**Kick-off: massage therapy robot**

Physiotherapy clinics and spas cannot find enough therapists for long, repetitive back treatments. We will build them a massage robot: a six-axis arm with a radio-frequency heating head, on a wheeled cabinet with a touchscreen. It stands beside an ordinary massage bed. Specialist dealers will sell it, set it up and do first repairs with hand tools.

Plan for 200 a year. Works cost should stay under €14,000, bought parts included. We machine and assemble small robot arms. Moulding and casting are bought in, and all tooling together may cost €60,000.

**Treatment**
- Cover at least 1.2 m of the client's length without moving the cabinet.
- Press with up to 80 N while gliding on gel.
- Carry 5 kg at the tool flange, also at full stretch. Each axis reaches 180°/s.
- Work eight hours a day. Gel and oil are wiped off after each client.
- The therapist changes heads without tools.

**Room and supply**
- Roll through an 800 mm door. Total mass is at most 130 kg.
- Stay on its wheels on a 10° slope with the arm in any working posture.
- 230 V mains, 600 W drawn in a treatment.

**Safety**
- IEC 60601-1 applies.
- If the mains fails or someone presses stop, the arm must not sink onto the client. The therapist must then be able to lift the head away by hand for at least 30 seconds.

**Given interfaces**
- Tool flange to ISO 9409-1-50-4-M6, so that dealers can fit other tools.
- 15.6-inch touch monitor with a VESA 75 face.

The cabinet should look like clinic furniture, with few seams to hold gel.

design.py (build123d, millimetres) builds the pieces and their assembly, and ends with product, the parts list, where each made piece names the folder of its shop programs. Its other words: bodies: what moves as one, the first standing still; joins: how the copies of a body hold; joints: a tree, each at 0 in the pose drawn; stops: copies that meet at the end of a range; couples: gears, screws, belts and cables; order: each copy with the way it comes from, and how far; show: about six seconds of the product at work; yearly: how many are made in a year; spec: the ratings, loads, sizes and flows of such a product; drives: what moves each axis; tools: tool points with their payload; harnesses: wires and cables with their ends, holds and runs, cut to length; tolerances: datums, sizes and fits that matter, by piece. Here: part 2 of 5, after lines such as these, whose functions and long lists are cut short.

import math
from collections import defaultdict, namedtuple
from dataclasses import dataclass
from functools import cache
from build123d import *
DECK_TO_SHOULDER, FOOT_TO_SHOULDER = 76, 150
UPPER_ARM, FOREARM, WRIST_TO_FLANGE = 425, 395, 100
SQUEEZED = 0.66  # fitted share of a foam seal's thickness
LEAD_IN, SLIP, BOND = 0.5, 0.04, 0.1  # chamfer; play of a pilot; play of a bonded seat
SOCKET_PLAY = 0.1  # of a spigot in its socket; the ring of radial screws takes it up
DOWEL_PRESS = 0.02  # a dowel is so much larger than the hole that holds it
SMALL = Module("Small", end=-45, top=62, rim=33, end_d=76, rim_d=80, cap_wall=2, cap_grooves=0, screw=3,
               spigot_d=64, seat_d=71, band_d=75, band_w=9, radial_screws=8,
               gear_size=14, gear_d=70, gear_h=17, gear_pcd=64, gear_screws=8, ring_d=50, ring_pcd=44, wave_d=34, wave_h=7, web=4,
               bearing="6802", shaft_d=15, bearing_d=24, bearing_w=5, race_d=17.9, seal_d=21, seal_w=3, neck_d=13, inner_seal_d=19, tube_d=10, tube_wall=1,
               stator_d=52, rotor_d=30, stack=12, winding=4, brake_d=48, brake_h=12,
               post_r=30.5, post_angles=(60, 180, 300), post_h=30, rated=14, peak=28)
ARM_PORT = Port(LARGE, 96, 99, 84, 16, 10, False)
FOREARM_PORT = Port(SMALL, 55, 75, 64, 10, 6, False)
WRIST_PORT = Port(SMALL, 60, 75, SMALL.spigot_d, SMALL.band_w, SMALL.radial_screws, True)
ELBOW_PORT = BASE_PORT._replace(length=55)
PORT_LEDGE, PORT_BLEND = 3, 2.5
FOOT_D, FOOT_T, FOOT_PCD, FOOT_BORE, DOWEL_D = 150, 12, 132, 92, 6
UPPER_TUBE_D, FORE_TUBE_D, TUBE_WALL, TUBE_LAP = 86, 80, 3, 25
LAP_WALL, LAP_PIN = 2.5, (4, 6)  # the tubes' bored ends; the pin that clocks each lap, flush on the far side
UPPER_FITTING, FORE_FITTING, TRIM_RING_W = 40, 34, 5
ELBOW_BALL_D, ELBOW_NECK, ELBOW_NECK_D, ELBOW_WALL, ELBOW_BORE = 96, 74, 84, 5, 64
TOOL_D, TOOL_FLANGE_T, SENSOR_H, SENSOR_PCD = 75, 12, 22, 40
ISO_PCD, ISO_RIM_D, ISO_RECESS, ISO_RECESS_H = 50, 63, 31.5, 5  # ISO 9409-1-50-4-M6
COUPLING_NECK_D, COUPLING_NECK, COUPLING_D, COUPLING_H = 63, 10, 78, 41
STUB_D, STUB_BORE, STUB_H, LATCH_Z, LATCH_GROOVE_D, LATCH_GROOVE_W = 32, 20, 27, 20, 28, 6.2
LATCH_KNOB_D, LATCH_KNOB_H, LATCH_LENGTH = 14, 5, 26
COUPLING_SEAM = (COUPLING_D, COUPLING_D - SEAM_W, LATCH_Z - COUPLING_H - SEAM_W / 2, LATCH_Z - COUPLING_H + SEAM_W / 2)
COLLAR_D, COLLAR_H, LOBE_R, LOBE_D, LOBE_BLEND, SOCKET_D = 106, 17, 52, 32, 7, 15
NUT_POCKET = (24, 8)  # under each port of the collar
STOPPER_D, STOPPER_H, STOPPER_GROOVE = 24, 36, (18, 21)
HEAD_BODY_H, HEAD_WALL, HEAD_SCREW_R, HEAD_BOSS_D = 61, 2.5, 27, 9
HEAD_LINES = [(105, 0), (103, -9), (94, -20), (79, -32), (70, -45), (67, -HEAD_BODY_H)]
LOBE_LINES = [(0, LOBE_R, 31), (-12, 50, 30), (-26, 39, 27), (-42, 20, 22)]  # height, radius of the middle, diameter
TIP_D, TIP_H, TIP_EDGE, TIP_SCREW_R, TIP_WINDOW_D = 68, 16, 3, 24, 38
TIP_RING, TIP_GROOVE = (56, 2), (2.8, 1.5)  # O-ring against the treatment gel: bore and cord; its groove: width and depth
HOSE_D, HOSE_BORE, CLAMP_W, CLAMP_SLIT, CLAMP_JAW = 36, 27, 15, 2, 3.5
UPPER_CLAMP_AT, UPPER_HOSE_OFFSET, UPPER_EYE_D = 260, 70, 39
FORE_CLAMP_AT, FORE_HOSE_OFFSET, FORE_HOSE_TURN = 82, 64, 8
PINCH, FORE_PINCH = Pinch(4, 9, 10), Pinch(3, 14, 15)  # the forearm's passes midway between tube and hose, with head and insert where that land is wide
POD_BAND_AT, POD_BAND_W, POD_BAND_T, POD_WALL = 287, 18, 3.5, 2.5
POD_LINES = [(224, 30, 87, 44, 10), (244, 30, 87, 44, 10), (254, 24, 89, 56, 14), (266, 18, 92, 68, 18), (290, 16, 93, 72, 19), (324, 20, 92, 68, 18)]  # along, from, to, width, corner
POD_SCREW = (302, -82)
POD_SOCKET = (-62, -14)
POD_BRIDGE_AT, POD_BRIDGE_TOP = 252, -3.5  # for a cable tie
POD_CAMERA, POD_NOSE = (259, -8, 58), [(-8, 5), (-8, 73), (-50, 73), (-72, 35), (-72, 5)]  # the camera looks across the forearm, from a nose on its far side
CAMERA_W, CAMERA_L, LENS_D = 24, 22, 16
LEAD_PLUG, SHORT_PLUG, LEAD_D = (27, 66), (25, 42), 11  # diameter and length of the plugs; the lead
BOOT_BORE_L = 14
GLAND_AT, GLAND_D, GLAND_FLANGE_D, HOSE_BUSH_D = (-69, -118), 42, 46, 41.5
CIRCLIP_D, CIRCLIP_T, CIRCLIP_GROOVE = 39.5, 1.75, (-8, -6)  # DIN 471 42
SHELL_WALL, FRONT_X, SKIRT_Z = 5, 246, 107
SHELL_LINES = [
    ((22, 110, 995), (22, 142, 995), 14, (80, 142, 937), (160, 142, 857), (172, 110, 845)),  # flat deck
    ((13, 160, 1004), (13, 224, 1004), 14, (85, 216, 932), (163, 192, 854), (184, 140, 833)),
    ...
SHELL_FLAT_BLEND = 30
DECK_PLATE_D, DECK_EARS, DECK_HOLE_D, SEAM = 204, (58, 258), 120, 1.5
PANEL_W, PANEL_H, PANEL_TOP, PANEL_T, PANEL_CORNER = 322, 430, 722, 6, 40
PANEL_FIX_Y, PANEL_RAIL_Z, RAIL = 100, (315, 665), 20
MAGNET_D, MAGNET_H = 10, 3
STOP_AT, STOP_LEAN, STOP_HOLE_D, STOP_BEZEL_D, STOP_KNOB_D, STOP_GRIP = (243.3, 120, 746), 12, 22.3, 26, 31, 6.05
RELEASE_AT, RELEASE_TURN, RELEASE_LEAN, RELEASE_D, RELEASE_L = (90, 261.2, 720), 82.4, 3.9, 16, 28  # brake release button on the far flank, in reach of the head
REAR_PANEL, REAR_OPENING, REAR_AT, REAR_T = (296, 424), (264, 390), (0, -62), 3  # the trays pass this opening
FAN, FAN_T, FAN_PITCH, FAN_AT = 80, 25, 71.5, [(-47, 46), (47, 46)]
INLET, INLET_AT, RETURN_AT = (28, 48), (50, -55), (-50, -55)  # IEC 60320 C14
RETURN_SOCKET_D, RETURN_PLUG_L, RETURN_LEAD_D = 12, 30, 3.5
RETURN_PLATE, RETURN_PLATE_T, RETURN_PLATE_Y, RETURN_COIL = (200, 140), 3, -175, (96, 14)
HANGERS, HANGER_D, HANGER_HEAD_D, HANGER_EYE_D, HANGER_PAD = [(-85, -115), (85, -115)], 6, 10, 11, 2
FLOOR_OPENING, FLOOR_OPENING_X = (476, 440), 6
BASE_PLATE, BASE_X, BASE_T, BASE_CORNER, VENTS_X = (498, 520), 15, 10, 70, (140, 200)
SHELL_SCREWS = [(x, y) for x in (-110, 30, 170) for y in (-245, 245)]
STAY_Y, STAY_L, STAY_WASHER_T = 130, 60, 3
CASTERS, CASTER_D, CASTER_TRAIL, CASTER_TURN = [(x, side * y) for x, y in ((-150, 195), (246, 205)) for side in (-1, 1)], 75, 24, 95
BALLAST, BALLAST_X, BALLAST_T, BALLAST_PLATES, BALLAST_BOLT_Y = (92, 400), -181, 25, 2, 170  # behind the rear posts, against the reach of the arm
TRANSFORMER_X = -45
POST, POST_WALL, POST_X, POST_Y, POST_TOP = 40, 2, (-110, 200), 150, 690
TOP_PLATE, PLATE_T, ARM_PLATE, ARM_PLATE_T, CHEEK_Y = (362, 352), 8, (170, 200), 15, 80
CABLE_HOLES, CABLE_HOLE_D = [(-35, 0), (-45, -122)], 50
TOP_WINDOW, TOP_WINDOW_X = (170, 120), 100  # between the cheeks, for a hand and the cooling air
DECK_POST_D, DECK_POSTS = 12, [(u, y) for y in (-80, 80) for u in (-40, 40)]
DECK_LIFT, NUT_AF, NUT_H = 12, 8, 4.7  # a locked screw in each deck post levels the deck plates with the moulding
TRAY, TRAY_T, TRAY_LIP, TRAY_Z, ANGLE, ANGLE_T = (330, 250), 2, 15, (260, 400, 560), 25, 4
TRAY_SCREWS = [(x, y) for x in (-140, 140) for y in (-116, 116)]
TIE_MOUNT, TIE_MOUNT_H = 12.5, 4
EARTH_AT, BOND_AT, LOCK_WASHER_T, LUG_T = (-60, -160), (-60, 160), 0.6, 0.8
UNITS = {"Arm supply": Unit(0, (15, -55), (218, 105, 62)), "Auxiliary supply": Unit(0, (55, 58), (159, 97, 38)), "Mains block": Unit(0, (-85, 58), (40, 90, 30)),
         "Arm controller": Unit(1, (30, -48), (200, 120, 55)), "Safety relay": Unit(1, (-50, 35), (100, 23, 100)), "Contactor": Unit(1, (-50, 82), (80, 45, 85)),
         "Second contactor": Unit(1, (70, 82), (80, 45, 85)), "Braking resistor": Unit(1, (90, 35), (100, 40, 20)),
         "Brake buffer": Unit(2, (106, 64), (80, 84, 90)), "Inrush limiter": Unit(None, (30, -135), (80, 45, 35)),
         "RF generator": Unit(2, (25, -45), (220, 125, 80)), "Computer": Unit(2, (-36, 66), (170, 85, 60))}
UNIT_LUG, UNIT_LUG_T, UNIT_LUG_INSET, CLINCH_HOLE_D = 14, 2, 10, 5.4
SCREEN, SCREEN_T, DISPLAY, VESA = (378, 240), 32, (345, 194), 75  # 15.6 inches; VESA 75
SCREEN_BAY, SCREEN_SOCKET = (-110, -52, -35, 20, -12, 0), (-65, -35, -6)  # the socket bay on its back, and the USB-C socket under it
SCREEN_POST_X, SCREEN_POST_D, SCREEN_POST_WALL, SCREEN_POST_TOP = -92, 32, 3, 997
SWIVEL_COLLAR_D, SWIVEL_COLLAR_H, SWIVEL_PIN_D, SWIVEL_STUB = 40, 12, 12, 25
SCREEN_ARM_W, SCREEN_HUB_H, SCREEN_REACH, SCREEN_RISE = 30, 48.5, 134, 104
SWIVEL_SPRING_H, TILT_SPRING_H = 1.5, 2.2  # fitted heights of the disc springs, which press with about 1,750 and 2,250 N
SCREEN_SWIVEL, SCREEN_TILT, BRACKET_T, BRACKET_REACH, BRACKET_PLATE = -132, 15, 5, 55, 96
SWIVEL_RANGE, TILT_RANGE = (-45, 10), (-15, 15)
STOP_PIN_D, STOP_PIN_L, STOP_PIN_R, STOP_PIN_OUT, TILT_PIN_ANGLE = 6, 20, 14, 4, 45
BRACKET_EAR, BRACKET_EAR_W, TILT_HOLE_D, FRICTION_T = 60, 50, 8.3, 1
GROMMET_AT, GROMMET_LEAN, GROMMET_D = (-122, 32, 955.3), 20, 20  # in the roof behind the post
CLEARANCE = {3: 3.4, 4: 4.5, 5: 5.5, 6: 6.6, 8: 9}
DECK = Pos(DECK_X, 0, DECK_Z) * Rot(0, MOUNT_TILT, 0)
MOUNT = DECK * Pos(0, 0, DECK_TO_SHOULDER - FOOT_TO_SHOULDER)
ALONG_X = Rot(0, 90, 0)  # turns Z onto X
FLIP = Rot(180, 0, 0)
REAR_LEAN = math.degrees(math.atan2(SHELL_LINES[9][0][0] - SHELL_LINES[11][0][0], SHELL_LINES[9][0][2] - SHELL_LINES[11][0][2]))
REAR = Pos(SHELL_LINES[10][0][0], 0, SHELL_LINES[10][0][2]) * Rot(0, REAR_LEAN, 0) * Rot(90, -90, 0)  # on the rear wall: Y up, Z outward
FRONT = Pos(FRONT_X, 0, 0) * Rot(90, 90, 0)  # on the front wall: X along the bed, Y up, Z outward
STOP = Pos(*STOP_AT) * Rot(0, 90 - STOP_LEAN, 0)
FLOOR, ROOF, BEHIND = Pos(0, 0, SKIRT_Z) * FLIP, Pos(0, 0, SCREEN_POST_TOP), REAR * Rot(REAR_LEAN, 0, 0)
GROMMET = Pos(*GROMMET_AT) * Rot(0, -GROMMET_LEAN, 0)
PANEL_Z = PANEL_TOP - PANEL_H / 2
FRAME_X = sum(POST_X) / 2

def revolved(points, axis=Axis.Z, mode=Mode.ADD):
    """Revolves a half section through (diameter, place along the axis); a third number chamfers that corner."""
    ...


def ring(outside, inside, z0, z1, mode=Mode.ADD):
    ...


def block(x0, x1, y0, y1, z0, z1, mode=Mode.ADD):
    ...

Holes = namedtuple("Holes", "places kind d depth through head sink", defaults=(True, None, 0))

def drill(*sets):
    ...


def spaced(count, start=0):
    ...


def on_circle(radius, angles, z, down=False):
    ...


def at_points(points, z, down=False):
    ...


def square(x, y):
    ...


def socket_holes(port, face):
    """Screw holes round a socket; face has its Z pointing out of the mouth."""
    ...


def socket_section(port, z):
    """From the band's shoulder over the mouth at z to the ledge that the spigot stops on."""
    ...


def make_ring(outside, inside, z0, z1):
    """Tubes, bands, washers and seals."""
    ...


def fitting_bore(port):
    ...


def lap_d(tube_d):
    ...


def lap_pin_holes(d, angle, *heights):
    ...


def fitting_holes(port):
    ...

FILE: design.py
@cache
def make_upper_fitting():
    """Flares from the upper arm's tube to the port of a joint."""
    port, lap, end = ARM_PORT, lap_d(UPPER_TUBE_D), UPPER_FITTING + TUBE_LAP
    with BuildPart() as fitting:
        revolved([(fitting_bore(port), -port.depth, 1), (port.bore - SOCKET_PLAY, -port.depth, LEAD_IN), (port.bore - SOCKET_PLAY, 0.2), (port.d, 0.2), (port.d, 3), (lap, 3), (lap, end, 1), (fitting_bore(port), end, 1)])
        with BuildSketch(Plane.XZ):
            with BuildLine():
                TangentArc((UPPER_TUBE_D / 2, UPPER_FITTING), (port.d / 2, 3), tangent=(0, -1))
                Polyline((port.d / 2, 3), (lap / 2, 3), (lap / 2, UPPER_FITTING), (UPPER_TUBE_D / 2, UPPER_FITTING))
            make_face()
        revolve(axis=Axis.Z)
        drill(*fitting_holes(port))
    return fitting.part


@cache
def make_fore_fitting():
    """Tapers from the forearm's tube to the port of the first wrist joint."""
    port, lap, end, seal = FOREARM_PORT, lap_d(FORE_TUBE_D), FORE_FITTING + TUBE_LAP, TRIM_RING_W * SQUEEZED
    with BuildPart() as fitting:
        revolved([(fitting_bore(port), -port.depth, 1), (port.bore - SOCKET_PLAY, -port.depth, LEAD_IN), (port.bore - SOCKET_PLAY, seal), (port.d + 1, seal), (FORE_TUBE_D, FORE_FITTING - 8),
                  (FORE_TUBE_D, FORE_FITTING), (lap, FORE_FITTING), (lap, end, LEAD_IN), (lap - 5, end, LEAD_IN), (lap - 5, 14), (fitting_bore(port), 7)])
        drill(*fitting_holes(port))
    return fitting.part


UPPER_TUBE_L = UPPER_ARM - 2 * (ARM_PORT.length + UPPER_FITTING)
FORE_TUBE_L = FOREARM - ELBOW_NECK - FOREARM_PORT.length - FORE_FITTING


def link_tube_holes(d, length):
    return [lap_pin_holes(d, 180, TUBE_LAP / 2, length - TUBE_LAP / 2)]


@cache
def make_link_tube(d, length):
    bore, lap, depth = d - 2 * TUBE_WALL, d - 2 * LAP_WALL, TUBE_LAP + 1
    with BuildPart() as tube:
        revolved([(lap, 0, LEAD_IN), (d, 0), (d, length), (lap, length, LEAD_IN), (lap, length - depth), (bore, length - depth), (bore, depth), (lap, depth)])
        drill(*link_tube_holes(d, length))
    return tube.part


def make_trim_ring():
    return make_ring(FOREARM_PORT.d + 1, FOREARM_PORT.bore, 0, TRIM_RING_W)


def elbow_body(wall=0, mouth=ELBOW_PORT.length, tail=ELBOW_NECK + TUBE_LAP, tail_d=FORE_TUBE_D - 2):
    """A dome over the elbow's output, with a tapered neck along X; with a wall, the room inside."""
    ball, rim, seat = ELBOW_BALL_D / 2 - wall, ELBOW_PORT.d / 2 - wall, ELBOW_PORT.length - ELBOW_PORT.depth - 1.5 * wall
    throat = ELBOW_PORT.bore / 2 - PORT_LEDGE
    with BuildPart() as body:
        with BuildSketch(Plane.XZ.rotated((0, 0, 180))):
            with BuildLine():
                dome = CenterArc((0, 0), ball, -90, 81)
                Polyline(dome @ 1, (rim, seat), *([(throat, seat + wall), (throat, mouth)] if wall else [(rim, mouth)]), (0, mouth), dome @ 0)
            make_face()
        revolve(axis=Axis.Z)
        root = ELBOW_BALL_D - 2 * wall - 2
        neck = [(ELBOW_NECK_D - 2 * wall + 3, ELBOW_NECK - 18), (ELBOW_BORE, ELBOW_NECK - 4), (ELBOW_BORE, tail)] if wall else [(ELBOW_NECK_D, ELBOW_NECK), (tail_d, ELBOW_NECK + 5), (tail_d, tail)]
        revolved([(0, 0), (root, 0), *neck, (0, tail)], Axis.X)
    return body.part


def elbow_holes():
    return [socket_holes(ELBOW_PORT, Pos(0, 0, ELBOW_PORT.length)), Holes([Pos(ELBOW_NECK + TUBE_LAP / 2, 0, lap_d(FORE_TUBE_D) / 2)], "drill", *LAP_PIN)]


@cache
def make_elbow():
    port, lap, tail = ELBOW_PORT, lap_d(FORE_TUBE_D), ELBOW_NECK + TUBE_LAP
    with BuildPart() as elbow:
        add(elbow_body())
        add(elbow_body(ELBOW_WALL), mode=Mode.SUBTRACT)
        revolved([(port.d + 12, port.length + 1), (port.d + 12, port.length - port.depth), *socket_section(port, port.length), (0, port.length - port.depth), (0, port.length + 1)], mode=Mode.SUBTRACT)
        revolved([(lap, ELBOW_NECK), (ELBOW_NECK_D + 2, ELBOW_NECK), (ELBOW_NECK_D + 2, tail), (lap - 2 * LEAD_IN, tail), (lap, tail - LEAD_IN)], Axis.X, Mode.SUBTRACT)  # spigot for the tube
        drill(*elbow_holes())
    return elbow.part


# ================================================================ tool end
SENSOR_MOUNT_H = WRIST_TO_FLANGE + SMALL.out - SENSOR_H - TOOL_FLANGE_T
SENSOR_FLOOR, SENSOR_PILOT_D = 4, 26


def sensor_mount_holes():
    return [Holes(on_circle(SENSOR_PCD / 2, spaced(6), 0, down=True), "drill", CLEARANCE[4], SENSOR_FLOOR), socket_holes(WRIST_PORT, Pos(0, 0, SENSOR_MOUNT_H))]


@cache
def make_sensor_mount():
    ledge, room = SENSOR_MOUNT_H - SMALL.band_w, SMALL.spigot_d - 2 * PORT_LEDGE
    with BuildPart() as mount:
        revolved([(SENSOR_PILOT_D, 0, LEAD_IN), (TOOL_D, 0, LEAD_IN), (TOOL_D, ledge), *socket_section(WRIST_PORT, SENSOR_MOUNT_H), (room, ledge), (room, SENSOR_FLOOR), (SENSOR_PILOT_D, SENSOR_FLOOR)])
        drill(*sensor_mount_holes())
    return mount.part


def force_sensor_holes():
    return [Holes(on_circle(SENSOR_PCD / 2, spaced(6), SENSOR_H) + on_circle(ISO_PCD / 2, TOOL_SCREW_ANGLES, 0, down=True), "tap", 4, 7.5, False)]


TOOL_SCREW_ANGLES = (22, 90, 158, 202, 270, 338)  # between the ISO threads and the dowel, on the same circle


@cache
def make_force_sensor():
    with BuildPart() as sensor:
        revolved([(0, -2), (SENSOR_PILOT_D - SLIP, -2, LEAD_IN), (SENSOR_PILOT_D - SLIP, 0), (TOOL_D, 0, LEAD_IN), (TOOL_D, SENSOR_H, LEAD_IN),
                  (SENSOR_PILOT_D - SLIP, SENSOR_H), (SENSOR_PILOT_D - SLIP, SENSOR_H + 2, LEAD_IN), (0, SENSOR_H + 2)])
        with BuildSketch(Plane.XY.offset(1).rotated((0, 0, 55))):  # housing of its amplifier
            with Locations((TOOL_D / 2 - 2, 0)):
                RectangleRounded(16, 32, 3)
        extrude(amount=SENSOR_H - 2)
        drill(*force_sensor_holes())
    return sensor.part


def tool_flange_holes():
    return [Holes(on_circle(ISO_PCD / 2, TOOL_SCREW_ANGLES, 0, down=True), "drill", CLEARANCE[4], TOOL_FLANGE_T, head=(8, 6)),
            Holes(on_circle(ISO_PCD / 2, spaced(4, 45), 0, down=True), "tap", 6, TOOL_FLANGE_T),
            Holes(on_circle(ISO_PCD / 2, [0], 0, down=True), "ream", DOWEL_D - DOWEL_PRESS, 7, False)]


@cache
def make_tool_flange():
    with BuildPart() as flange:
        revolved([(ISO_RECESS, 0, LEAD_IN), (ISO_RIM_D, 0, 1), (ISO_RIM_D, TOOL_FLANGE_T, LEAD_IN), (SENSOR_PILOT_D, TOOL_FLANGE_T, LEAD_IN), (SENSOR_PILOT_D, ISO_RECESS_H), (ISO_RECESS, ISO_RECESS_H)])
        drill(*tool_flange_holes())
    return flange.part


def coupling_holes():
    return [Holes(on_circle(ISO_PCD / 2, spaced(4, 45), -COUPLING_H, down=True), "drill", CLEARANCE[6], COUPLING_H, head=(11, COUPLING_H - 16)),
            Holes(on_circle(ISO_PCD / 2, [0], -COUPLING_H, down=True), "ream", DOWEL_D + 0.05, 7, False),
            Holes(on_circle(ISO_PCD / 2, [0], 0), "ream", DOWEL_D + 0.05, 7, False),
            Holes([Rot(0, 0, a) * Pos(COUPLING_D / 2, 0, LATCH_Z - COUPLING_H) * ALONG_X for a in spaced(2)], "tap", 6, (COUPLING_D - STUB_D) / 2 + 1, head=(6.6, 10))]


def turned_coupling():
    with BuildPart() as coupling:
        revolved([(STUB_D, -COUPLING_H, 1), (COUPLING_D, -COUPLING_H, 1), (COUPLING_D, -COUPLING_NECK, 1), (COUPLING_NECK_D, -COUPLING_NECK), (COUPLING_NECK_D, 0, LEAD_IN),
                  (ISO_RECESS - SLIP, 0), (ISO_RECESS - SLIP, ISO_RECESS_H - 1, LEAD_IN), (22, ISO_RECESS_H - 1), (22, STUB_H + 1 - COUPLING_H), (STUB_D, STUB_H + 1 - COUPLING_H)])
    return coupling.part


@cache
def make_coupling():
    """Stays on the flange; two thumb screws hold a head by the groove in its stub."""
    with BuildPart() as coupling:
        add(turned_coupling())
        ring(*COUPLING_SEAM, Mode.SUBTRACT)
        drill(*coupling_holes())
    return coupling.part


@cache
def make_thumb_screw():
    with BuildPart() as screw:
        revolved([(0, -LATCH_LENGTH), (6, -LATCH_LENGTH, 0.7), (6, 0), (LATCH_KNOB_D, 0), (LATCH_KNOB_D, LATCH_KNOB_H, 1), (0, LATCH_KNOB_H)])
    return screw.part


def collar_outline(stock=0):
    with BuildSketch() as outline:
        Circle(COLLAR_D / 2 + stock)
        with Locations((0, LOBE_R), (0, -LOBE_R)):
            Circle(LOBE_D / 2 + stock)
        fillet([v for v in outline.vertices() if abs(math.hypot(v.X, v.Y) - COLLAR_D / 2 - stock) < 0.01 and abs(v.Y) > 1], LOBE_BLEND)
    return outline.sketch


def head_collar_holes():
    return [Holes(on_circle(HEAD_SCREW_R, spaced(4, 45), 0), "drill", CLEARANCE[3], COLLAR_H, head=(6.5, 9)),
            Holes(on_circle(LOBE_R, spaced(2, 90), 0), "ream", SOCKET_D, COLLAR_H),
            Holes(on_circle(ISO_PCD / 2, [0], 0), "ream", DOWEL_D - DOWEL_PRESS, 7, False),
            Holes(on_circle(LOBE_R, spaced(2, 90), -COLLAR_H, down=True), "flat", *NUT_POCKET, False)]


@cache
def make_head_collar():
    groove, stub = (LATCH_Z - LATCH_GROOVE_W / 2, LATCH_Z + LATCH_GROOVE_W / 2), STUB_D - 2 * SLIP
    with BuildPart() as collar:
        extrude(collar_outline(), -COLLAR_H)
        revolved([(0, 0), (stub, 0), (stub, groove[0]), (LATCH_GROOVE_D, groove[0]), (LATCH_GROOVE_D, groove[1]), (stub, groove[1]), (stub, STUB_H, 1), (0, STUB_H)])
        ring(STUB_BORE, 0, -COLLAR_H, STUB_H, Mode.SUBTRACT)
        drill(*head_collar_holes())
    return collar.part


@cache
def make_head_body():
    """Tapered insulating body, with a swelling under each socket."""
    def swept(wall):
        with BuildPart() as form:
            with BuildSketch(Plane.XZ):
                with BuildLine():
                    flank = Spline([(d / 2 - wall, z) for d, z in HEAD_LINES])
                    Polyline(flank @ 1, (0, -HEAD_BODY_H), (0, 0), flank @ 0)
                make_face()
            revolve(axis=Axis.Z)
            for side in (1, -1):
                for z, r, d in LOBE_LINES:
                    with BuildSketch(Plane((0, side * r, z), (0, -side, 0))):
                        Circle(d / 2 - wall)
                loft()
        return form.part

    floor = HEAD_WALL + 1.5 - HEAD_BODY_H
    with BuildPart() as body:
        add(swept(0))
        add(swept(HEAD_WALL), mode=Mode.SUBTRACT)
        ring(HEAD_LINES[-1][0] - HEAD_WALL, TIP_WINDOW_D, -HEAD_BODY_H, floor)  # floor above the electrode
        with BuildSketch():  # pillars for the collar's screws
            with Locations(*on_circle(HEAD_SCREW_R, spaced(4, 45), 0)):
                Circle(HEAD_BOSS_D / 2)
        extrude(amount=floor)
        drill(Holes(on_circle(HEAD_SCREW_R, spaced(4, 45), 0), "flat", 4, 7, False), Holes(on_circle(TIP_SCREW_R, spaced(4), floor), "drill", CLEARANCE[3], HEAD_WALL + 1.5))
    return body.part


def electrode_holes():
    return [Holes(on_circle(TIP_SCREW_R, spaced(4), 0) + [Pos(-3, 11, 0)], "tap", 3, 7.5, False), Holes([Pos(8, 0, 0)], "drill", 4.1, 11, False)]


def tip_groove():
    """Outside, inside, floor and mouth of the O-ring's groove."""
    return sum(TIP_RING) + TIP_GROOVE[0], sum(TIP_RING) - TIP_GROOVE[0], -TIP_GROOVE[1], 0


@cache
def make_o_ring(bore, cord):
    with BuildPart() as seal:
        Torus((bore + cord) / 2, cord / 2)
    return seal.part


@cache
def make_electrode():
    with BuildPart() as tip:
        revolved([(0, -TIP_H), (TIP_D, -TIP_H), (TIP_D, 0, LEAD_IN), (0, 0)])
        fillet(tip.edges().filter_by(GeomType.CIRCLE).sort_by(Axis.Z)[0], TIP_EDGE)
        ring(*tip_groove(), Mode.SUBTRACT)
        drill(*electrode_holes())
    return tip.part


@cache
def make_socket(d):
    """Push-pull panel socket."""
    with BuildPart() as socket:
        revolved([(0, -COLLAR_H), (d, -COLLAR_H, LEAD_IN), (d, 0), (d + 7, 0), (d + 7, 3, LEAD_IN), (d - 4, 3), (d - 4, -7), (0, -7)])
    return socket.part


@cache
def make_port_stopper():
    """Closes the collar's second port."""
    stem, foot = SOCKET_D - BOND, NUT_POCKET[1] - COLLAR_H
    with BuildPart() as plug:
        revolved([(0, foot), (stem, foot, 1), (stem, 0), (STOPPER_D, 0), (STOPPER_D, STOPPER_H, 2), (0, STOPPER_H)])
        ring(STOPPER_D, STOPPER_D - 2, *STOPPER_GROOVE, Mode.SUBTRACT)
    return plug.part


@cache
def make_lead_plug(d, length):
    """Push-pull plug with a ribbed grip and a slotted boot."""
    grip = [(d - depth, 12 + 3 * k + step) for k in range(3) for depth, step in ((0, 0), (1.5, 0.7), (0, 1.4))]
    boot = [(d - 5 - 1.2 * k - depth, length - 17 + 4 * k + step) for k in range(4) for depth, step in ((0, 0), (3, 0), (3, 1.6), (0.5, 1.6))]
    with BuildPart() as plug:
        revolved([(0, -7), (11, -7, LEAD_IN), (11, 3), (d, 3), *grip, (d, 22), *boot, (d - 10, length), (LEAD_D + 0.4, length), (LEAD_D + 0.4, length - BOOT_BORE_L), (0, length - BOOT_BORE_L)])
    return plug.part


# ================================================================ hose holders; the tube lies along X and the hose on its -Y side
def pinch_y(tube_d, pinch=PINCH):
    return -tube_d / 2 - pinch.off_tube


def pinch_screw(tube_d, length, width, pinch=PINCH):
    """Lead-in, slit, screw hole and insert hole of a collar."""
    y = pinch_y(tube_d, pinch)
    revolved([(0, -length / 2), (tube_d + 2 * LEAD_IN, -length / 2), (tube_d - 2 * LEAD_IN, 2 * LEAD_IN - length / 2), (0, 2 * LEAD_IN - length / 2)], Axis.X, Mode.SUBTRACT)
    block(-20, 20, -120, 0, -CLAMP_SLIT / 2, CLAMP_SLIT / 2, Mode.SUBTRACT)
    drill(Holes([Pos(0, y, -width) * FLIP], "drill", CLEARANCE[4], width, head=(8, width - pinch.head)), Holes([Pos(0, y, width)], "drill", CLEARANCE[4], width),
          Holes([Pos(0, y, width)], "flat", 5, width - pinch.insert + 5, False, head=(8, width - pinch.insert)))  # the screw draws the insert onto a shoulder


@cache
def make_hose_clamp(tube_d, wall, offset, eye_d, rail=0, pinch=PINCH):
    """A slit collar whose jaws close round the hose; the forearm's carries a rail under the hose."""
    jaw = HOSE_D / 2 + CLAMP_JAW
    with BuildPart() as clamp:
        with BuildSketch(Plane.YZ):
            Circle(tube_d / 2 + wall)
            SlotCenterPoint((-offset / 2, 0), (-offset, 0), 2 * jaw)
            Circle(tube_d / 2, mode=Mode.SUBTRACT)
            with Locations((-offset, 0)):
                Circle(eye_d / 2, mode=Mode.SUBTRACT)
        extrude(amount=CLAMP_W / 2, both=True)
        if rail:
            with BuildSketch(Plane.YZ):
                with Locations((-tube_d / 2 - 2, 0)):
                    Rectangle(14, 26)
                Circle(tube_d / 2 + 0.2, mode=Mode.SUBTRACT)
                with Locations((-offset, 0)):
                    Circle(HOSE_D / 2 + 1, mode=Mode.SUBTRACT)
            extrude(amount=rail)
        pinch_screw(tube_d, CLAMP_W, jaw + 6, pinch)
    return clamp.part


def make_upper_clamp():
    return make_hose_clamp(UPPER_TUBE_D, CLAMP_JAW, UPPER_HOSE_OFFSET, UPPER_EYE_D)


def make_fore_clamp():
    return make_hose_clamp(FORE_TUBE_D, 5, FORE_HOSE_OFFSET, HOSE_D, POD_LINES[0][0] - FORE_CLAMP_AT - 1, FORE_PINCH)


POD_LUG = (-49, 36)  # how far the band's lug stands out, and its width


def pod_band_outline(play=0):
    with BuildSketch(Plane.YZ) as outline:
        Circle(FORE_TUBE_D / 2 + POD_BAND_T + play)
        with Locations((POD_LUG[0] / 2, 0)):
            Rectangle(2 * play - POD_LUG[0], POD_LUG[1] + 2 * play)
    return outline.sketch


@cache
def make_pod_band():
    with BuildPart() as band:
        extrude(pod_band_outline(), POD_BAND_W / 2, both=True)
        Cylinder(FORE_TUBE_D / 2, POD_BAND_W, rotation=(0, 90, 0), mode=Mode.SUBTRACT)
        pinch_screw(FORE_TUBE_D, POD_BAND_W, POD_LUG[1] / 2 + 6)
    return band.part


def pod_body(wall=0):
    """The socket housing on the forearm, saddled on the tube; with a wall, the room inside."""
    with BuildPart() as body:
        for lines in (POD_LINES[:2], POD_LINES[1:]):
            for x, y0, y1, width, corner in lines:
                with BuildSketch(Plane.YZ.offset(min(max(x, POD_LINES[0][0] + 4 * wall), POD_LINES[-1][0] - wall))):
                    with Locations((-(y0 + y1) / 2, 0)):
                        RectangleRounded(y1 - y0 - 2 * wall, width - 2 * wall, corner - wall)
            loft()
        Cylinder(FORE_TUBE_D / 2 + 0.2 + wall, 2 * FOREARM, rotation=(0, 90, 0), mode=Mode.SUBTRACT)
    return body.part


def pod_nose(wall=0):
    """The camera's nose; with a wall, the room inside."""
    with BuildPart() as nose:
        with BuildSketch(Plane.YZ.offset(POD_CAMERA[0])) as outline:
            Polygon(*POD_NOSE, align=None)
            fillet(outline.vertices().group_by(Axis.X)[1], 20)
            if wall:
                offset(amount=-wall)
        extrude(amount=CAMERA_W / 2 + BOND + POD_WALL - wall, both=True)
        Cylinder(FORE_TUBE_D / 2 + 0.2 + wall, 2 * FOREARM, rotation=(0, 90, 0), mode=Mode.SUBTRACT)
    return nose.part


@cache
def make_pod_half(side):
    """One half of the housing: -1 carries the lead's socket, 1 the depth camera. Its peg enters the band's lug."""
    end = POD_LINES[-1][0]
    with BuildPart() as half:
        add([pod_body(), pod_nose()] if side > 0 else pod_body())
        with BuildPart(mode=Mode.SUBTRACT):
            add(pod_body(POD_WALL))
            if side > 0:
                add(pod_nose(POD_WALL))
                with Locations(POD_CAMERA):
                    Box(CAMERA_W + 2 * BOND, CAMERA_L, CAMERA_W + 2 * BOND)
                with Locations(Pos(POD_CAMERA) * Pos(0, -CAMERA_L - 1.5, CAMERA_W / 2)):  # ledge behind the camera
                    Box(2 * CAMERA_W, 3, 6, mode=Mode.SUBTRACT)
            else:
                with Locations((POD_BRIDGE_AT, -FORE_HOSE_OFFSET, POD_BRIDGE_TOP)):
                    block(-5, 5, -2.5, 2.5, -40, 0, Mode.SUBTRACT)
                    block(-2, 2, -2.5, 2.5, -4, -2)
            with Locations(POD_SCREW):
                Cylinder(5.5, 100, mode=Mode.SUBTRACT)
        with Locations((POD_BAND_AT, 0, 0)):
            add(extrude(pod_band_outline(0.2), POD_BAND_W / 2 + 0.2, both=True, mode=Mode.PRIVATE), mode=Mode.SUBTRACT)
        split(bisect_by=Plane.XY, keep=Keep.TOP if side > 0 else Keep.BOTTOM)
        lug, y = POD_LUG[1] / 2, pinch_y(FORE_TUBE_D)
        block(POD_BAND_AT - 12, POD_BAND_AT + 12, y - 5, y + 3.8, *sorted((side * lug, side * (lug + 16))))
        with Locations((POD_BAND_AT, y, side * (lug - 2))):
            Cylinder(3.7, 4)
        with Locations((POD_LINES[0][0], -FORE_HOSE_OFFSET, 0)):
            Cylinder(HOSE_D / 2, 30, rotation=(0, 90, 0), mode=Mode.SUBTRACT)
        if side > 0:
            drill(Holes([Pos(*POD_SCREW, 0) * FLIP], "flat", 5, 9, False))
        else:
            with Locations((end, *POD_SOCKET)):
                Cylinder(SOCKET_D / 2, 4 * POD_WALL, rotation=(0, 90, 0), mode=Mode.SUBTRACT)
            drill(Holes([Pos(*POD_SCREW, -40) * FLIP], "drill", CLEARANCE[4], 40, head=(8, 29)))
    return half.part


@cache
def make_camera():
    with BuildPart() as camera:
        with BuildSketch():
            RectangleRounded(CAMERA_W, CAMERA_W, 3)
        extrude(amount=-CAMERA_L)
        ring(LENS_D - 0.6, 0, 0, POD_WALL)
    return camera.part


@cache
def make_bush(outside, inside, flange, length):
    with BuildPart() as bush:
        revolved([(inside, -length, LEAD_IN), (outside, -length, LEAD_IN), (outside, 0), (flange, 0), (flange, 2, LEAD_IN), (inside, 2, LEAD_IN)])
    return bush.part


@cache
def make_hose_bush():
    """The hose is bonded into it, and a circlip holds it behind the deck."""
    d = HOSE_BUSH_D
    with BuildPart() as bush:
        revolved([(HOSE_D, -14, LEAD_IN), (d, -14, 1), (d, 0), (GLAND_FLANGE_D, 0), (GLAND_FLANGE_D, 2, LEAD_IN), (HOSE_D, 2, LEAD_IN)])
        ring(d, CIRCLIP_D, *CIRCLIP_GROOVE, Mode.SUBTRACT)
    return bush.part


@cache
def make_circlip():
    with BuildPart() as clip:
        ring(CIRCLIP_D + 9, CIRCLIP_D, 0, CIRCLIP_T)
        block(0, CIRCLIP_D, -1.5, 1.5, 0, CIRCLIP_T, Mode.SUBTRACT)
    return clip.part


# ================================================================ cabinet
def span(a, b, c, first=False, last=False):
    """The poles of the fair curve round corner b, from the middle of side a-b to the middle of b-c."""
    return a if first else (a + b) / 2, b, c if last else (b + c) / 2


def on_span(a, b, c, t):
    return a * (1 - t) ** 2 + b * 2 * t * (1 - t) + c * t * t


def paced(a, b, c, share):
    """The parameter at about that share of a span's length."""
    k = (0.9 * (b - a).length + 0.1 * (c - b).length) / ((b - a).length + (c - b).length)
    return share / (k + math.sqrt(k * k + (1 - 2 * k) * share))


def poles_through(a, b, c, d, e):
    """The poles of the quartic through five evenly spaced points."""
    return [a, (b * 48 - a * 13 - c * 36 + d * 16 - e * 3) / 12, ((a + e) * 13 - (b + d) * 64 + c * 120) / 18, (d * 48 - e * 13 - c * 36 + b * 16 - a * 3) / 12, e]


def lining(patch, wall):
    """The poles of the surface that lies one wall behind a patch."""
    def spans(u, v):
        return [on_span(*row, v) for row in patch], [on_span(*column, u) for column in zip(*patch)]

    def behind(*shares):
        at = [paced(*line, share) for line, share in zip(spans(*shares), shares)]
        lines = spans(*at)
        down, along = ((b - a) * (1 - t) + (c - b) * t for (a, b, c), t in zip(lines, at))
        return on_span(*lines[0], at[0]) - along.cross(down).normalized() * wall

    rows = [poles_through(*(behind(i / 4, j / 4) for j in range(5))) for i in range(5)]
    return [poles_through(*column) for column in zip(*rows)]


@cache
def cabinet_body(wall=0):
    """The body faired through the shell's lines; with a wall, the room inside."""
    net, patches = [], []
    for back, rear, blend, *others in SHELL_LINES:
        back, rear, flank, cheek, front = map(Vector, (back, rear, *others))
        flat = Vector(0, SHELL_FLAT_BLEND, 0)
        half = [back - flat, back, rear, rear + (flank - rear).normalized() * 2 * blend, flank, cheek, front, front - flat]
        net.append(half + [Vector(p.X, -p.Y, p.Z) for p in reversed(half)])
    for row in range(1, len(net) - 1):
        columns = [span(*column, row == 1, row == len(net) - 2) for column in zip(*net[row - 1:row + 2])]
        for k in range(len(columns)):
            patch = [span(*(columns[k - j][i] for j in (2, 1, 0))) for i in range(3)]
            if all((b - a).cross(c - b).length < 1e-6 for a, b, c in patch):  # the straight front and back
                patch = [(a, (a + c) / 2, c) for a, _, c in patch]
            patches.append(Face.make_bezier_surface(lining(patch, wall) if wall else patch))
    skin = Shell(patches)
    rims = [[e for e in skin.edges() if all(abs(level.to_local_coords(e @ t).Z) < 1e-4 for t in (0, 0.5, 1))] for level in (Plane(DECK).offset(-wall), Plane.XY.offset(SKIRT_Z + wall))]
    return Solid(Shell([*skin.faces(), *(Face(Wire(rim)) for rim in rims)])).fix()


def deck_plate_outline(play=0):
    with BuildSketch() as outline:
        Circle(DECK_PLATE_D / 2 + play)
        RectangleRounded(DECK_EARS[0] + 2 * play, DECK_EARS[1] + 2 * play, 14 + play)
        fillet([v for v in outline.vertices() if abs(math.hypot(v.X, v.Y) - DECK_PLATE_D / 2 - play) < 0.01 and abs(v.Y) > 1], 10 - play)
    return outline.sketch


def rounded(size, corner, at=(0, 0)):
    with BuildSketch() as outline:
        with Locations(at):
            RectangleRounded(*size, corner)
    return outline.sketch


def disc(d, at=(0, 0)):
    with BuildSketch() as outline:
        with Locations(at):
            Circle(d / 2)
    return outline.sketch


REAR_SCREWS = [(x, REAR_AT[1] + y) for x, y in square(210, (REAR_PANEL[1] + REAR_OPENING[1]) / 2)] + [(side * (REAR_PANEL[0] + REAR_OPENING[0]) / 4, 0) for side in (-1, 1)]
STAYS = [REAR * Pos(side * STAY_Y, round((POST_TOP + PLATE_T + RAIL / 2 - REAR.position.Z) / math.cos(math.radians(REAR_LEAN)) + SHELL_WALL * math.tan(math.radians(REAR_LEAN)), 3)) for side in (-1, 1)]
RELEASE = Pos(*RELEASE_AT) * Rot(0, 0, RELEASE_TURN) * Rot(0, 90 - RELEASE_LEAN, 0)


def shell_openings():
    """What is routed out of the moulding: the face it is seen from, its outline, and from where to where along that face's normal."""
    return [(FLOOR, rounded(FLOOR_OPENING, 50, (FLOOR_OPENING_X, 0)), 1, -SHELL_WALL - 2),
            (DECK, deck_plate_outline(SEAM), 1, -SHELL_WALL - 2),
            (DECK, disc(GLAND_D, GLAND_AT), 1, -SHELL_WALL - 2),
            (FRONT, rounded((PANEL_W + 2 * SEAM, PANEL_H + 2 * SEAM), PANEL_CORNER + SEAM, (0, PANEL_Z)), 1, -SHELL_WALL - 2),
            (BEHIND, rounded(REAR_OPENING, 10, REAR_AT), 32, -SHELL_WALL - 17),
            (ROOF, disc(SWIVEL_COLLAR_D + 2, (SCREEN_POST_X, 0)), -20, -55)]


def shell_holes():
    return [Holes([FLOOR * p for p in at_points(SHELL_SCREWS, 0)] + [REAR * p for p in at_points(REAR_SCREWS, 0)], "drill", 5, SHELL_WALL + 1),
            Holes([STOP], "drill", STOP_HOLE_D, STOP_GRIP + 1), Holes([GROMMET], "drill", GROMMET_D, SHELL_WALL + 2),
            Holes(STAYS, "drill", CLEARANCE[8], SHELL_WALL + 1), Holes([RELEASE], "drill", RELEASE_D, SHELL_WALL + 1)]


@cache
def make_shell():
    with BuildPart() as cuts:
        for face, outline, high, low in shell_openings():
            extrude(face * Pos(0, 0, high) * outline, low - high)
        for holes in shell_holes():
            with Locations(*holes.places):
                Cylinder(holes.d / 2, 2 * holes.depth)
    with BuildPart() as shell:
        add(cabinet_body(), clean=False)
        add(cabinet_body(SHELL_WALL), mode=Mode.SUBTRACT, clean=False)
        add(cuts.part, mode=Mode.SUBTRACT, clean=False)
    return shell.part


def deck_plate_holes():
    return [Holes(at_points(DECK_POSTS[2:], 0, down=True), "flat", MAGNET_D + BOND, MAGNET_H, False)]


@cache
def make_deck_plate():
    """Half of the flush plate that closes the deck round the arm's foot."""
    with BuildPart() as plate:
        with BuildSketch():
            add(deck_plate_outline())
            Circle(DECK_HOLE_D / 2, mode=Mode.SUBTRACT)
            split(bisect_by=Plane.ZX.offset(SEAM / 4))
        extrude(amount=SHELL_WALL)
        drill(*deck_plate_holes())
    return plate.part


def front_panel_holes():
    low, high = ([(y, z - PANEL_Z) for y in (-PANEL_FIX_Y, PANEL_FIX_Y)] for z in PANEL_RAIL_Z)
    return [Holes(at_points(low, 0, down=True), "drill", CLEARANCE[5], PANEL_T), Holes(at_points(high, 0, down=True), "flat", MAGNET_D + BOND, MAGNET_H, False)]


@cache
def make_front_panel():
    with BuildPart() as panel:
        extrude(rounded((PANEL_W, PANEL_H), PANEL_CORNER), PANEL_T)
        drill(*front_panel_holes())
    return panel.part


FAN_SCREWS = [(x + i, y + j) for x, y in FAN_AT for i, j in square(FAN_PITCH, FAN_PITCH)]


@cache
def make_rear_panel():
    with BuildPart() as panel:
        with BuildSketch():
            add(rounded(REAR_PANEL, 12, REAR_AT))
            with Locations(*REAR_SCREWS, *FAN_SCREWS):
                Circle(2.5, mode=Mode.SUBTRACT)
            for x, y in FAN_AT:
                for row in range(-4, 5):
                    with Locations((x, y + 8 * row)):
                        SlotOverall(2 * round(math.sqrt(37 ** 2 - (8 * row) ** 2)), 4.5, mode=Mode.SUBTRACT)
            with Locations(INLET_AT):
                RectangleRounded(*INLET, 1, mode=Mode.SUBTRACT)
            with Locations(RETURN_AT):
                Circle(RETURN_SOCKET_D / 2, mode=Mode.SUBTRACT)
        extrude(amount=REAR_T)
    return panel.part


def ballast_bolts():
    return [(BALLAST_X, -BALLAST_BOLT_Y), (BALLAST_X, BALLAST_BOLT_Y)]


def base_plate_holes():
    return [Holes(at_points(CASTERS, BASE_T), "tap", 12, BASE_T), Holes(at_points([*ballast_bolts(), (TRANSFORMER_X, 0)], BASE_T), "tap", 8, BASE_T),
            Holes(at_points(unit_screws(None), BASE_T), "tap", 4, BASE_T),
            Holes(at_points([EARTH_AT, BOND_AT], BASE_T), "tap", 5, BASE_T), Holes(at_points(SHELL_SCREWS, BASE_T), "drill", CLEARANCE[5], BASE_T)]


@cache
def make_base_plate():
    with BuildPart() as plate:
        with BuildSketch():
            add(rounded(BASE_PLATE, BASE_CORNER, (BASE_X, 0)))
            with Locations(*[(x, 0) for x in VENTS_X]):  # the cooling air leaves through the floor
                with GridLocations(0, 26, 1, 7):
                    SlotOverall(44, 12, mode=Mode.SUBTRACT)
        extrude(amount=BASE_T)
        drill(*base_plate_holes())
    return plate.part


def ballast_holes():
    return [Holes(at_points(ballast_bolts(), BALLAST_T), "drill", CLEARANCE[8], BALLAST_T)]


@cache
def make_ballast():
    with BuildPart() as ballast:
        extrude(rounded(BALLAST, 25, (BALLAST_X, 0)), BALLAST_T)
        drill(*ballast_holes())
    return ballast.part


def box_tube(size, wall, length):
    with BuildSketch() as section:
        RectangleRounded(size, size, 2 * wall)
        RectangleRounded(size - 2 * wall, size - 2 * wall, wall, mode=Mode.SUBTRACT)
    extrude(section.sketch, length)


@cache
def make_post():
    with BuildPart() as post:
        box_tube(POST, POST_WALL, POST_TOP - SKIRT_Z)
    return post.part


def panel_rail_holes():
    return [Holes([Pos(RAIL / 2, 0, POST_Y + y) * ALONG_X for y in (-PANEL_FIX_Y, PANEL_FIX_Y)], "tap", 4, 8, False)]


@cache
def make_lower_rail():
    with BuildPart() as rail:
        block(-RAIL / 2, RAIL / 2, -RAIL / 2, RAIL / 2, 0, 2 * POST_Y)
        drill(*panel_rail_holes())
    return rail.part


@cache
def make_upper_rail():
    with BuildPart() as rail:
        box_tube(RAIL, POST_WALL, 2 * POST_Y)
    return rail.part


TRAY_RAIL_L = POST_X[1] - POST_X[0] + 20

def tray_rail_holes():
    return [Holes([Pos(x, POST_Y - POST / 2 - y, 0) * FLIP for x, y in TRAY_SCREWS if y > 0], "tap", 4, ANGLE_T)]


@cache
def make_tray_rail():
    with BuildPart() as rail:
        with BuildSketch(Plane.YZ):
            Rectangle(ANGLE, ANGLE_T, align=Align.MIN)
            Rectangle(ANGLE_T, ANGLE, align=Align.MIN)
        extrude(amount=TRAY_RAIL_L / 2, both=True)
        drill(*tray_rail_holes())
    return rail.part


@cache
def make_top_plate():
    with BuildPart() as plate:
        with BuildSketch():
            add(rounded(TOP_PLATE, 10, (FRAME_X, 0)))
            add(rounded(TOP_WINDOW, 20, (TOP_WINDOW_X, 0)), mode=Mode.SUBTRACT)
            with Locations(*CABLE_HOLES):
                Circle(CABLE_HOLE_D / 2, mode=Mode.SUBTRACT)
            with Locations((SCREEN_POST_X, 0), *[(x, y) for x in POST_X for y in (-POST_Y, POST_Y)]):  # vents of the welded tubes
                Circle(5, mode=Mode.SUBTRACT)
        extrude(amount=PLATE_T)
    return plate.part


@cache
def make_cheek():
    """Stands on the top plate and carries the sloping arm plate."""
    high, low = ((MOUNT * Pos(u, 0, -ARM_PLATE_T)).position for u in (10 - ARM_PLATE[0] / 2, ARM_PLATE[0] / 2 - 10))
    foot = POST_TOP + PLATE_T
    with BuildPart() as cheek:
        with BuildSketch():
            Polygon((round(high.X) - 30, 0), (round(low.X) + 70, 0), (low.X, low.Z - foot), (high.X, high.Z - foot), align=None)
        extrude(amount=PLATE_T)
    return cheek.part


def arm_plate_holes():
    return [Holes(on_circle(FOOT_PCD / 2, spaced(4, 45), ARM_PLATE_T), "tap", 8, ARM_PLATE_T), Holes(on_circle(FOOT_PCD / 2, spaced(2), ARM_PLATE_T), "ream", DOWEL_D - DOWEL_PRESS, ARM_PLATE_T)]


@cache
def make_arm_plate():
    with BuildPart() as plate:
        with BuildSketch():
            RectangleRounded(*ARM_PLATE, 10)
            Circle(CABLE_HOLE_D / 2, mode=Mode.SUBTRACT)
        extrude(amount=ARM_PLATE_T)
        drill(*arm_plate_holes())
    return plate.part


DECK_POST_H = FOOT_TO_SHOULDER - DECK_TO_SHOULDER - SHELL_WALL - DECK_LIFT


def deck_post_holes():
    return [Holes([Pos(0, 0, DECK_POST_H)], "tap", 5, 18, False)]


@cache
def make_deck_post():
    with BuildPart() as post:
        ring(DECK_POST_D, 0, 0, DECK_POST_H)
        drill(*deck_post_holes())
    return post.part


@cache
def make_nut():
    with BuildPart() as nut:
        with BuildSketch():
            RegularPolygon(NUT_AF / 2, 6, major_radius=False)
            Circle(2.5, mode=Mode.SUBTRACT)
        extrude(amount=NUT_H)
    return nut.part


def stay_holes():
    return [Holes([Rot(0, REAR_LEAN - 90, 0)], "tap", 6, 12, False)]


@cache
def make_stay():
    """Reaches from the top plate to the shell's rear wall, so that a push on the hood goes straight into the frame."""
    with BuildPart() as stay:
        block(-RAIL, STAY_L, -RAIL / 2, RAIL / 2, -RAIL / 2, RAIL / 2)
        split(bisect_by=Plane(stay_holes()[0].places[0]), keep=Keep.BOTTOM)
        drill(*stay_holes())
    return stay.part


def unit_lugs(unit):
    """Two fixing lugs, at opposite corners of a unit."""
    return [(way * (unit.size[0] + UNIT_LUG) / 2, way * (unit.size[1] / 2 - UNIT_LUG_INSET)) for way in (-1, 1)]


def unit_screws(level):
    return [(u.at[0] + x, u.at[1] + y) for u in UNITS.values() if u.tray == level for x, y in unit_lugs(u)]


def tray_holes(level):
    return [Holes(at_points(unit_screws(level), TRAY_T), "drill", CLINCH_HOLE_D, TRAY_T)]


TRAY_LIP_W = 2 * (POST_Y - POST / 2 - ANGLE) - 10


@cache
def make_tray(level):
    """A shelf with a lip folded down at each end."""
    with BuildPart() as tray:
        with BuildSketch():
            Rectangle(*TRAY)
            with Locations(*TRAY_SCREWS):
                Circle(CLEARANCE[5] / 2, mode=Mode.SUBTRACT)
        extrude(amount=TRAY_T)
        edge = TRAY[0] / 2 + 3 * TRAY_T
        with BuildSketch(Plane.XZ):
            with Locations((0, -TRAY_LIP)):
                RectangleRounded(2 * edge, 2 * (TRAY_LIP + TRAY_T), 2 * TRAY_T)
                RectangleRounded(2 * (edge - TRAY_T), 2 * TRAY_LIP, TRAY_T, mode=Mode.SUBTRACT)
                Rectangle(3 * edge, 3 * TRAY_LIP, align=(Align.CENTER, Align.MAX), mode=Mode.SUBTRACT)
        extrude(amount=TRAY_LIP_W / 2, both=True)
        drill(*tray_holes(level))
    return tray.part


# ---------------------------------------------------------------- bought parts of the cabinet
@cache
def make_unit(name):
    """A cased electrical unit with its two lugs and cooling ribs."""
    unit = UNITS[name]
    length, width, height = unit.size
    with BuildPart() as case:
        extrude(rounded((length, width), 2), height)
        with BuildSketch():
            for x, y in unit_lugs(unit):
                with Locations((x, y)):
                    Rectangle(UNIT_LUG + 4, UNIT_LUG)
                    Circle(2.5, mode=Mode.SUBTRACT)
        extrude(amount=UNIT_LUG_T)
        if length > 150:
            with BuildSketch(Plane.XY.offset(height)):
                with GridLocations(0, 10, 1, int(width // 10) - 1):
                    Rectangle(length - 30, 5)
            extrude(amount=-4, mode=Mode.SUBTRACT)
    return case.part


TRANSFORMER_D, TRANSFORMER_H = 165, 70


@cache
def make_transformer():
    with BuildPart() as toroid:
        ring(TRANSFORMER_D, CLEARANCE[8], 0, TRANSFORMER_H)
        fillet(toroid.edges().filter_by(GeomType.CIRCLE).group_by(SortBy.RADIUS)[-1], 15)
    return toroid.part


def fan_holes():
    return [Holes(at_points(square(FAN_PITCH, FAN_PITCH), 0), "tap", 4, FAN_T)]


@cache
def make_fan():
    with BuildPart() as fan:
        with BuildSketch():
            RectangleRounded(FAN, FAN, 4)
            Circle(FAN / 2 - 2, mode=Mode.SUBTRACT)
            Circle(16)
            with PolarLocations(27, 7):
                Rectangle(24, 2)
        extrude(amount=-FAN_T)
        drill(*fan_holes())
    return fan.part


@cache
def make_inlet():
    with BuildPart() as inlet:
        extrude(rounded(INLET, 1), -40)
        extrude(rounded((INLET[0] + 4, INLET[1] + 4), 2), 3)
        block(-12, 12, -21, -4, -13, 3, Mode.SUBTRACT)  # mouth for the C13 plug
        block(-9, 9, 8, 20, 3, 6)  # rocker
    return inlet.part


@cache
def make_clinch_nut():
    with BuildPart() as nut:
        revolved([(4, -0.9), (CLINCH_HOLE_D, -0.9), (CLINCH_HOLE_D, 0), (7.9, 0), (7.9, 2), (4, 2)])
    return nut.part


@cache
def make_tie_mount():
    with BuildPart() as mount:
        extrude(rounded((TIE_MOUNT, TIE_MOUNT), 1), 1.5)
        block(-3.5, 3.5, -2.5, 2.5, 1.5, TIE_MOUNT_H)
        block(-2, 2, -2.5, 2.5, 1.5, TIE_MOUNT_H - 1, Mode.SUBTRACT)
    return mount.part


CASTER_H = SKIRT_Z - BASE_T


@cache
def make_caster_fork():
    """Stem, swivel head, fork, axle and brake pedal; the origin is on the floor under the stem."""
    with BuildPart() as fork:
        revolved([(0, CASTER_H - 15), (50, CASTER_H - 15), (50, CASTER_H - 4, 2), (24, CASTER_H - 4), (24, CASTER_H), (12, CASTER_H), (12, SKIRT_Z, 1), (0, SKIRT_Z)])
        with BuildSketch(Plane.XZ.offset(13), Plane.XZ.offset(-16)):
            Polygon((-18, CASTER_H - 14), (CASTER_TRAIL - 9, CASTER_D / 2 - 8), (CASTER_TRAIL + 10, CASTER_D / 2 - 8), (CASTER_TRAIL + 6, CASTER_H - 14), align=None)
        extrude(amount=3)
        with Locations((CASTER_TRAIL, 0, CASTER_D / 2)):
            Cylinder(4, 36, rotation=(90, 0, 0))
        with BuildSketch(Plane.XZ):
            Polygon((18, 80), (52, 76), (70, 48), (84, 44), (85, 48), (73, 52), (55, 80), (18, 85), align=None)
        extrude(amount=15, both=True)
    return fork.part


@cache
def make_caster_wheel():
    with BuildPart() as wheel:
        ring(CASTER_D, 8.1, -12.8, 12.8)
        fillet(wheel.edges().filter_by(GeomType.CIRCLE).group_by(SortBy.RADIUS)[-1], 6)
    return wheel.part


@cache
def make_stop_switch():
    with BuildPart() as switch:
        revolved([(0, -42), (20, -42), (20, -16), (22, -15), (22, 0), (STOP_BEZEL_D, 0), (STOP_BEZEL_D, 3, 1), (21, 3), (21, 9), (12.1, 9), (12.1, -4), (0, -4)])
    return switch.part


@cache
def make_stop_knob():
    with BuildPart() as knob:
        revolved([(0, 0), (12, 0), (12, 13), (STOP_KNOB_D, 13, 1), (STOP_KNOB_D, 23), (0, 23)])
        fillet(knob.edges().filter_by(GeomType.CIRCLE).sort_by(Axis.Z)[-1], 4)
    return knob.part


@cache
def make_release_button():
    with BuildPart() as button:
        revolved([(0, -RELEASE_L), (RELEASE_D, -RELEASE_L, LEAD_IN), (RELEASE_D, 0), (RELEASE_D + 3, 0), (RELEASE_D + 3, 1.5, LEAD_IN), (RELEASE_D - 3, 1.5), (RELEASE_D - 3, 2.5, LEAD_IN), (0, 2.5)])
    return button.part


@cache
def make_return_plate():
    """The neutral electrode that goes under the client, as it is hung up, with its lead coiled under a strap on its back. The coil is one ring"""
    with BuildPart() as plate:
        with BuildSketch():
            RectangleRounded(*RETURN_PLATE, 10)
            with Locations(*[(x, y - RETURN_PLATE_Y - (HANGER_EYE_D - HANGER_D) / 2) for x, y in HANGERS]):
                Circle(HANGER_EYE_D / 2, mode=Mode.SUBTRACT)
        extrude(amount=RETURN_PLATE_T)
        with Locations((0, 0, RETURN_PLATE_T + RETURN_COIL[1] / 2 - 1)):
            Torus(RETURN_COIL[0] / 2, RETURN_COIL[1] / 2)
    return plate.part


@cache
def make_return_plug():
    d = RETURN_SOCKET_D
    with BuildPart() as plug:
        revolved([(0, -7), (d - 4, -7, LEAD_IN), (d - 4, 3), (d + 2, 3), (d + 2, RETURN_PLUG_L - 10), (d - 5, RETURN_PLUG_L), (0, RETURN_PLUG_L)])
    return plug.part


@cache
def make_hanger():
    with BuildPart() as hanger:
        revolved([(0, 0), (22, 0), (22, HANGER_PAD), (HANGER_D, HANGER_PAD), (HANGER_D, 6), (HANGER_HEAD_D, 6), (HANGER_HEAD_D, 8, 1), (0, 8)])
    return hanger.part


# ================================================================ screen
def make_screen_post():
    return make_ring(SCREEN_POST_D, SCREEN_POST_D - 2 * SCREEN_POST_WALL, 0, SCREEN_POST_TOP - POST_TOP - PLATE_T)


def stop_slot(start, end):
    """The arc in which a stop pin runs from one angle to the other."""
    play = 0.3
    inset = math.degrees(play / STOP_PIN_R)
    with BuildSketch() as slot:
        with BuildLine(mode=Mode.PRIVATE):
            path = CenterArc((0, 0), STOP_PIN_R, start + inset, end - start - 2 * inset)
        SlotArc(path, STOP_PIN_D + 2 * play)
    return slot.sketch


def swivel_collar_holes():
    return [Holes([Pos()], "tap", 10, 19, False)]


@cache
def make_swivel_collar():
    stub, foot = SCREEN_POST_D - 2 * SCREEN_POST_WALL - 3 * BOND, -SWIVEL_COLLAR_H - SWIVEL_STUB
    with BuildPart() as collar:
        revolved([(0, foot), (stub, foot, 1), (stub, -SWIVEL_COLLAR_H), (SWIVEL_COLLAR_D, -SWIVEL_COLLAR_H, 1), (SWIVEL_COLLAR_D, 0, 1), (0, 0)])
        extrude(stop_slot(*SWIVEL_RANGE), STOP_PIN_OUT + 1, dir=(0, 0, -1), mode=Mode.SUBTRACT)
        drill(*swivel_collar_holes())
    return collar.part


@cache
def make_shoulder_screw():
    """ISO 7379 12 x 50, with an M10 thread."""
    top = SCREEN_HUB_H + SWIVEL_SPRING_H
    with BuildPart() as screw:
        revolved([(0, -16), (10, -16, 1), (10, 0), (SWIVEL_PIN_D - SLIP, 0), (SWIVEL_PIN_D - SLIP, top), (18, top), (18, top + 9, 1), (0, top + 9)])
        with BuildSketch(Plane.XY.offset(top + 9)):
            RegularPolygon(3, 6, major_radius=False)
        extrude(amount=-5, mode=Mode.SUBTRACT)
    return screw.part


def screen_arm_outline():
    half = SCREEN_ARM_W / 2
    with BuildSketch() as outline:
        Polygon((-half, 0), (half + 13, 0), (SCREEN_REACH - 25, SCREEN_RISE - half), (SCREEN_REACH, SCREEN_RISE - half), (SCREEN_REACH, SCREEN_RISE + half),
                (SCREEN_REACH - 42, SCREEN_RISE + half), (half + 10, SCREEN_HUB_H), (-half, SCREEN_HUB_H), align=None)
        fillet([v for v in outline.vertices() if -half < v.X < SCREEN_REACH], 20)
        fillet([v for v in outline.vertices() if not -half < v.X < SCREEN_REACH], 1)
    return outline.sketch


TILT_PIN = Rot(0, 0, TILT_PIN_ANGLE) * Pos(STOP_PIN_R, 0, 0)


def tilt_slot():
    return stop_slot(*(180 + SCREEN_TILT - TILT_PIN_ANGLE + a for a in TILT_RANGE))


@cache
def make_friction_plate():
    """Lies between the arm's tip and the bracket's ear."""
    with BuildPart() as plate:
        with BuildSketch():
            RectangleRounded(SCREEN_ARM_W, SCREEN_ARM_W, 3)
            Circle(CLEARANCE[8] / 2, mode=Mode.SUBTRACT)
            with Locations(TILT_PIN):
                Circle(CLEARANCE[STOP_PIN_D] / 2, mode=Mode.SUBTRACT)
        extrude(amount=FRICTION_T)
    return plate.part


def screen_arm_holes():
    foot, tip = Rot(90, 0, 0), Pos(SCREEN_REACH, SCREEN_RISE, 0) * ALONG_X
    return [Holes([foot], "ream", SWIVEL_PIN_D, SCREEN_HUB_H), Holes([foot * Pos(STOP_PIN_R, 0, 0)], "ream", STOP_PIN_D - DOWEL_PRESS, STOP_PIN_L - STOP_PIN_OUT, False),
            Holes([tip], "tap", 8, 15, False), Holes([tip * TILT_PIN], "ream", STOP_PIN_D - DOWEL_PRESS, STOP_PIN_L - STOP_PIN_OUT, False)]


@cache
def make_screen_arm():
    with BuildPart() as arm:
        extrude(screen_arm_outline(), SCREEN_ARM_W / 2, both=True)
        drill(*screen_arm_holes())
    return arm.part


@cache
def make_screen_bracket():
    """VESA plate with an ear folded back for the tilt screw."""
    t = BRACKET_T
    with BuildPart() as bracket:
        with BuildSketch():
            RectangleRounded(BRACKET_PLATE, BRACKET_PLATE, 6)
            with Locations(*square(VESA, VESA)):
                Circle(2.5, mode=Mode.SUBTRACT)
        extrude(amount=-t)
        with BuildSketch(Plane.XZ):
            with Locations((BRACKET_EAR, 0)):
                RectangleRounded(BRACKET_EAR, 3 * BRACKET_REACH, 2 * t, align=Align.MAX)
            with Locations((BRACKET_EAR - t, -t)):
                RectangleRounded(2 * BRACKET_EAR, 3 * BRACKET_REACH, t, align=Align.MAX, mode=Mode.SUBTRACT)
            with Locations((BRACKET_EAR, 0)):
                Rectangle(20, BRACKET_REACH, align=Align.MAX, mode=Mode.INTERSECT)
        extrude(amount=BRACKET_EAR_W / 2, both=True)
        with Locations(Pos(BRACKET_EAR - t / 2, 0, -BRACKET_REACH) * ALONG_X):
            Cylinder(BRACKET_EAR_W / 2, t)
            Cylinder(TILT_HOLE_D / 2, t, mode=Mode.SUBTRACT)
            add(extrude(tilt_slot(), t, both=True, mode=Mode.PRIVATE), mode=Mode.SUBTRACT)
    return bracket.part


def screen_holes():
    return [Holes(at_points(square(VESA, VESA), 0, down=True), "tap", 4, 8, False)]


@cache
def make_screen():
    with BuildPart() as screen:
        for z, inset in ((0, 45), (SCREEN_T - 14, 2)):
            with BuildSketch(Plane.XY.offset(z)):
                RectangleRounded(SCREEN[0] - 2 * inset, SCREEN[1] - 2 * inset, 10)
        loft()
        with BuildSketch(Plane.XY.offset(SCREEN_T)):
            RectangleRounded(*SCREEN, 12)
        extrude(amount=-14)
        fillet(screen.edges().group_by(Axis.Z)[-1], 2)
        block(*SCREEN_BAY)
        block(-DISPLAY[0] / 2, DISPLAY[0] / 2, -DISPLAY[1] / 2, DISPLAY[1] / 2, SCREEN_T - 2, SCREEN_T, Mode.SUBTRACT)
        drill(*screen_holes())
    return screen.part
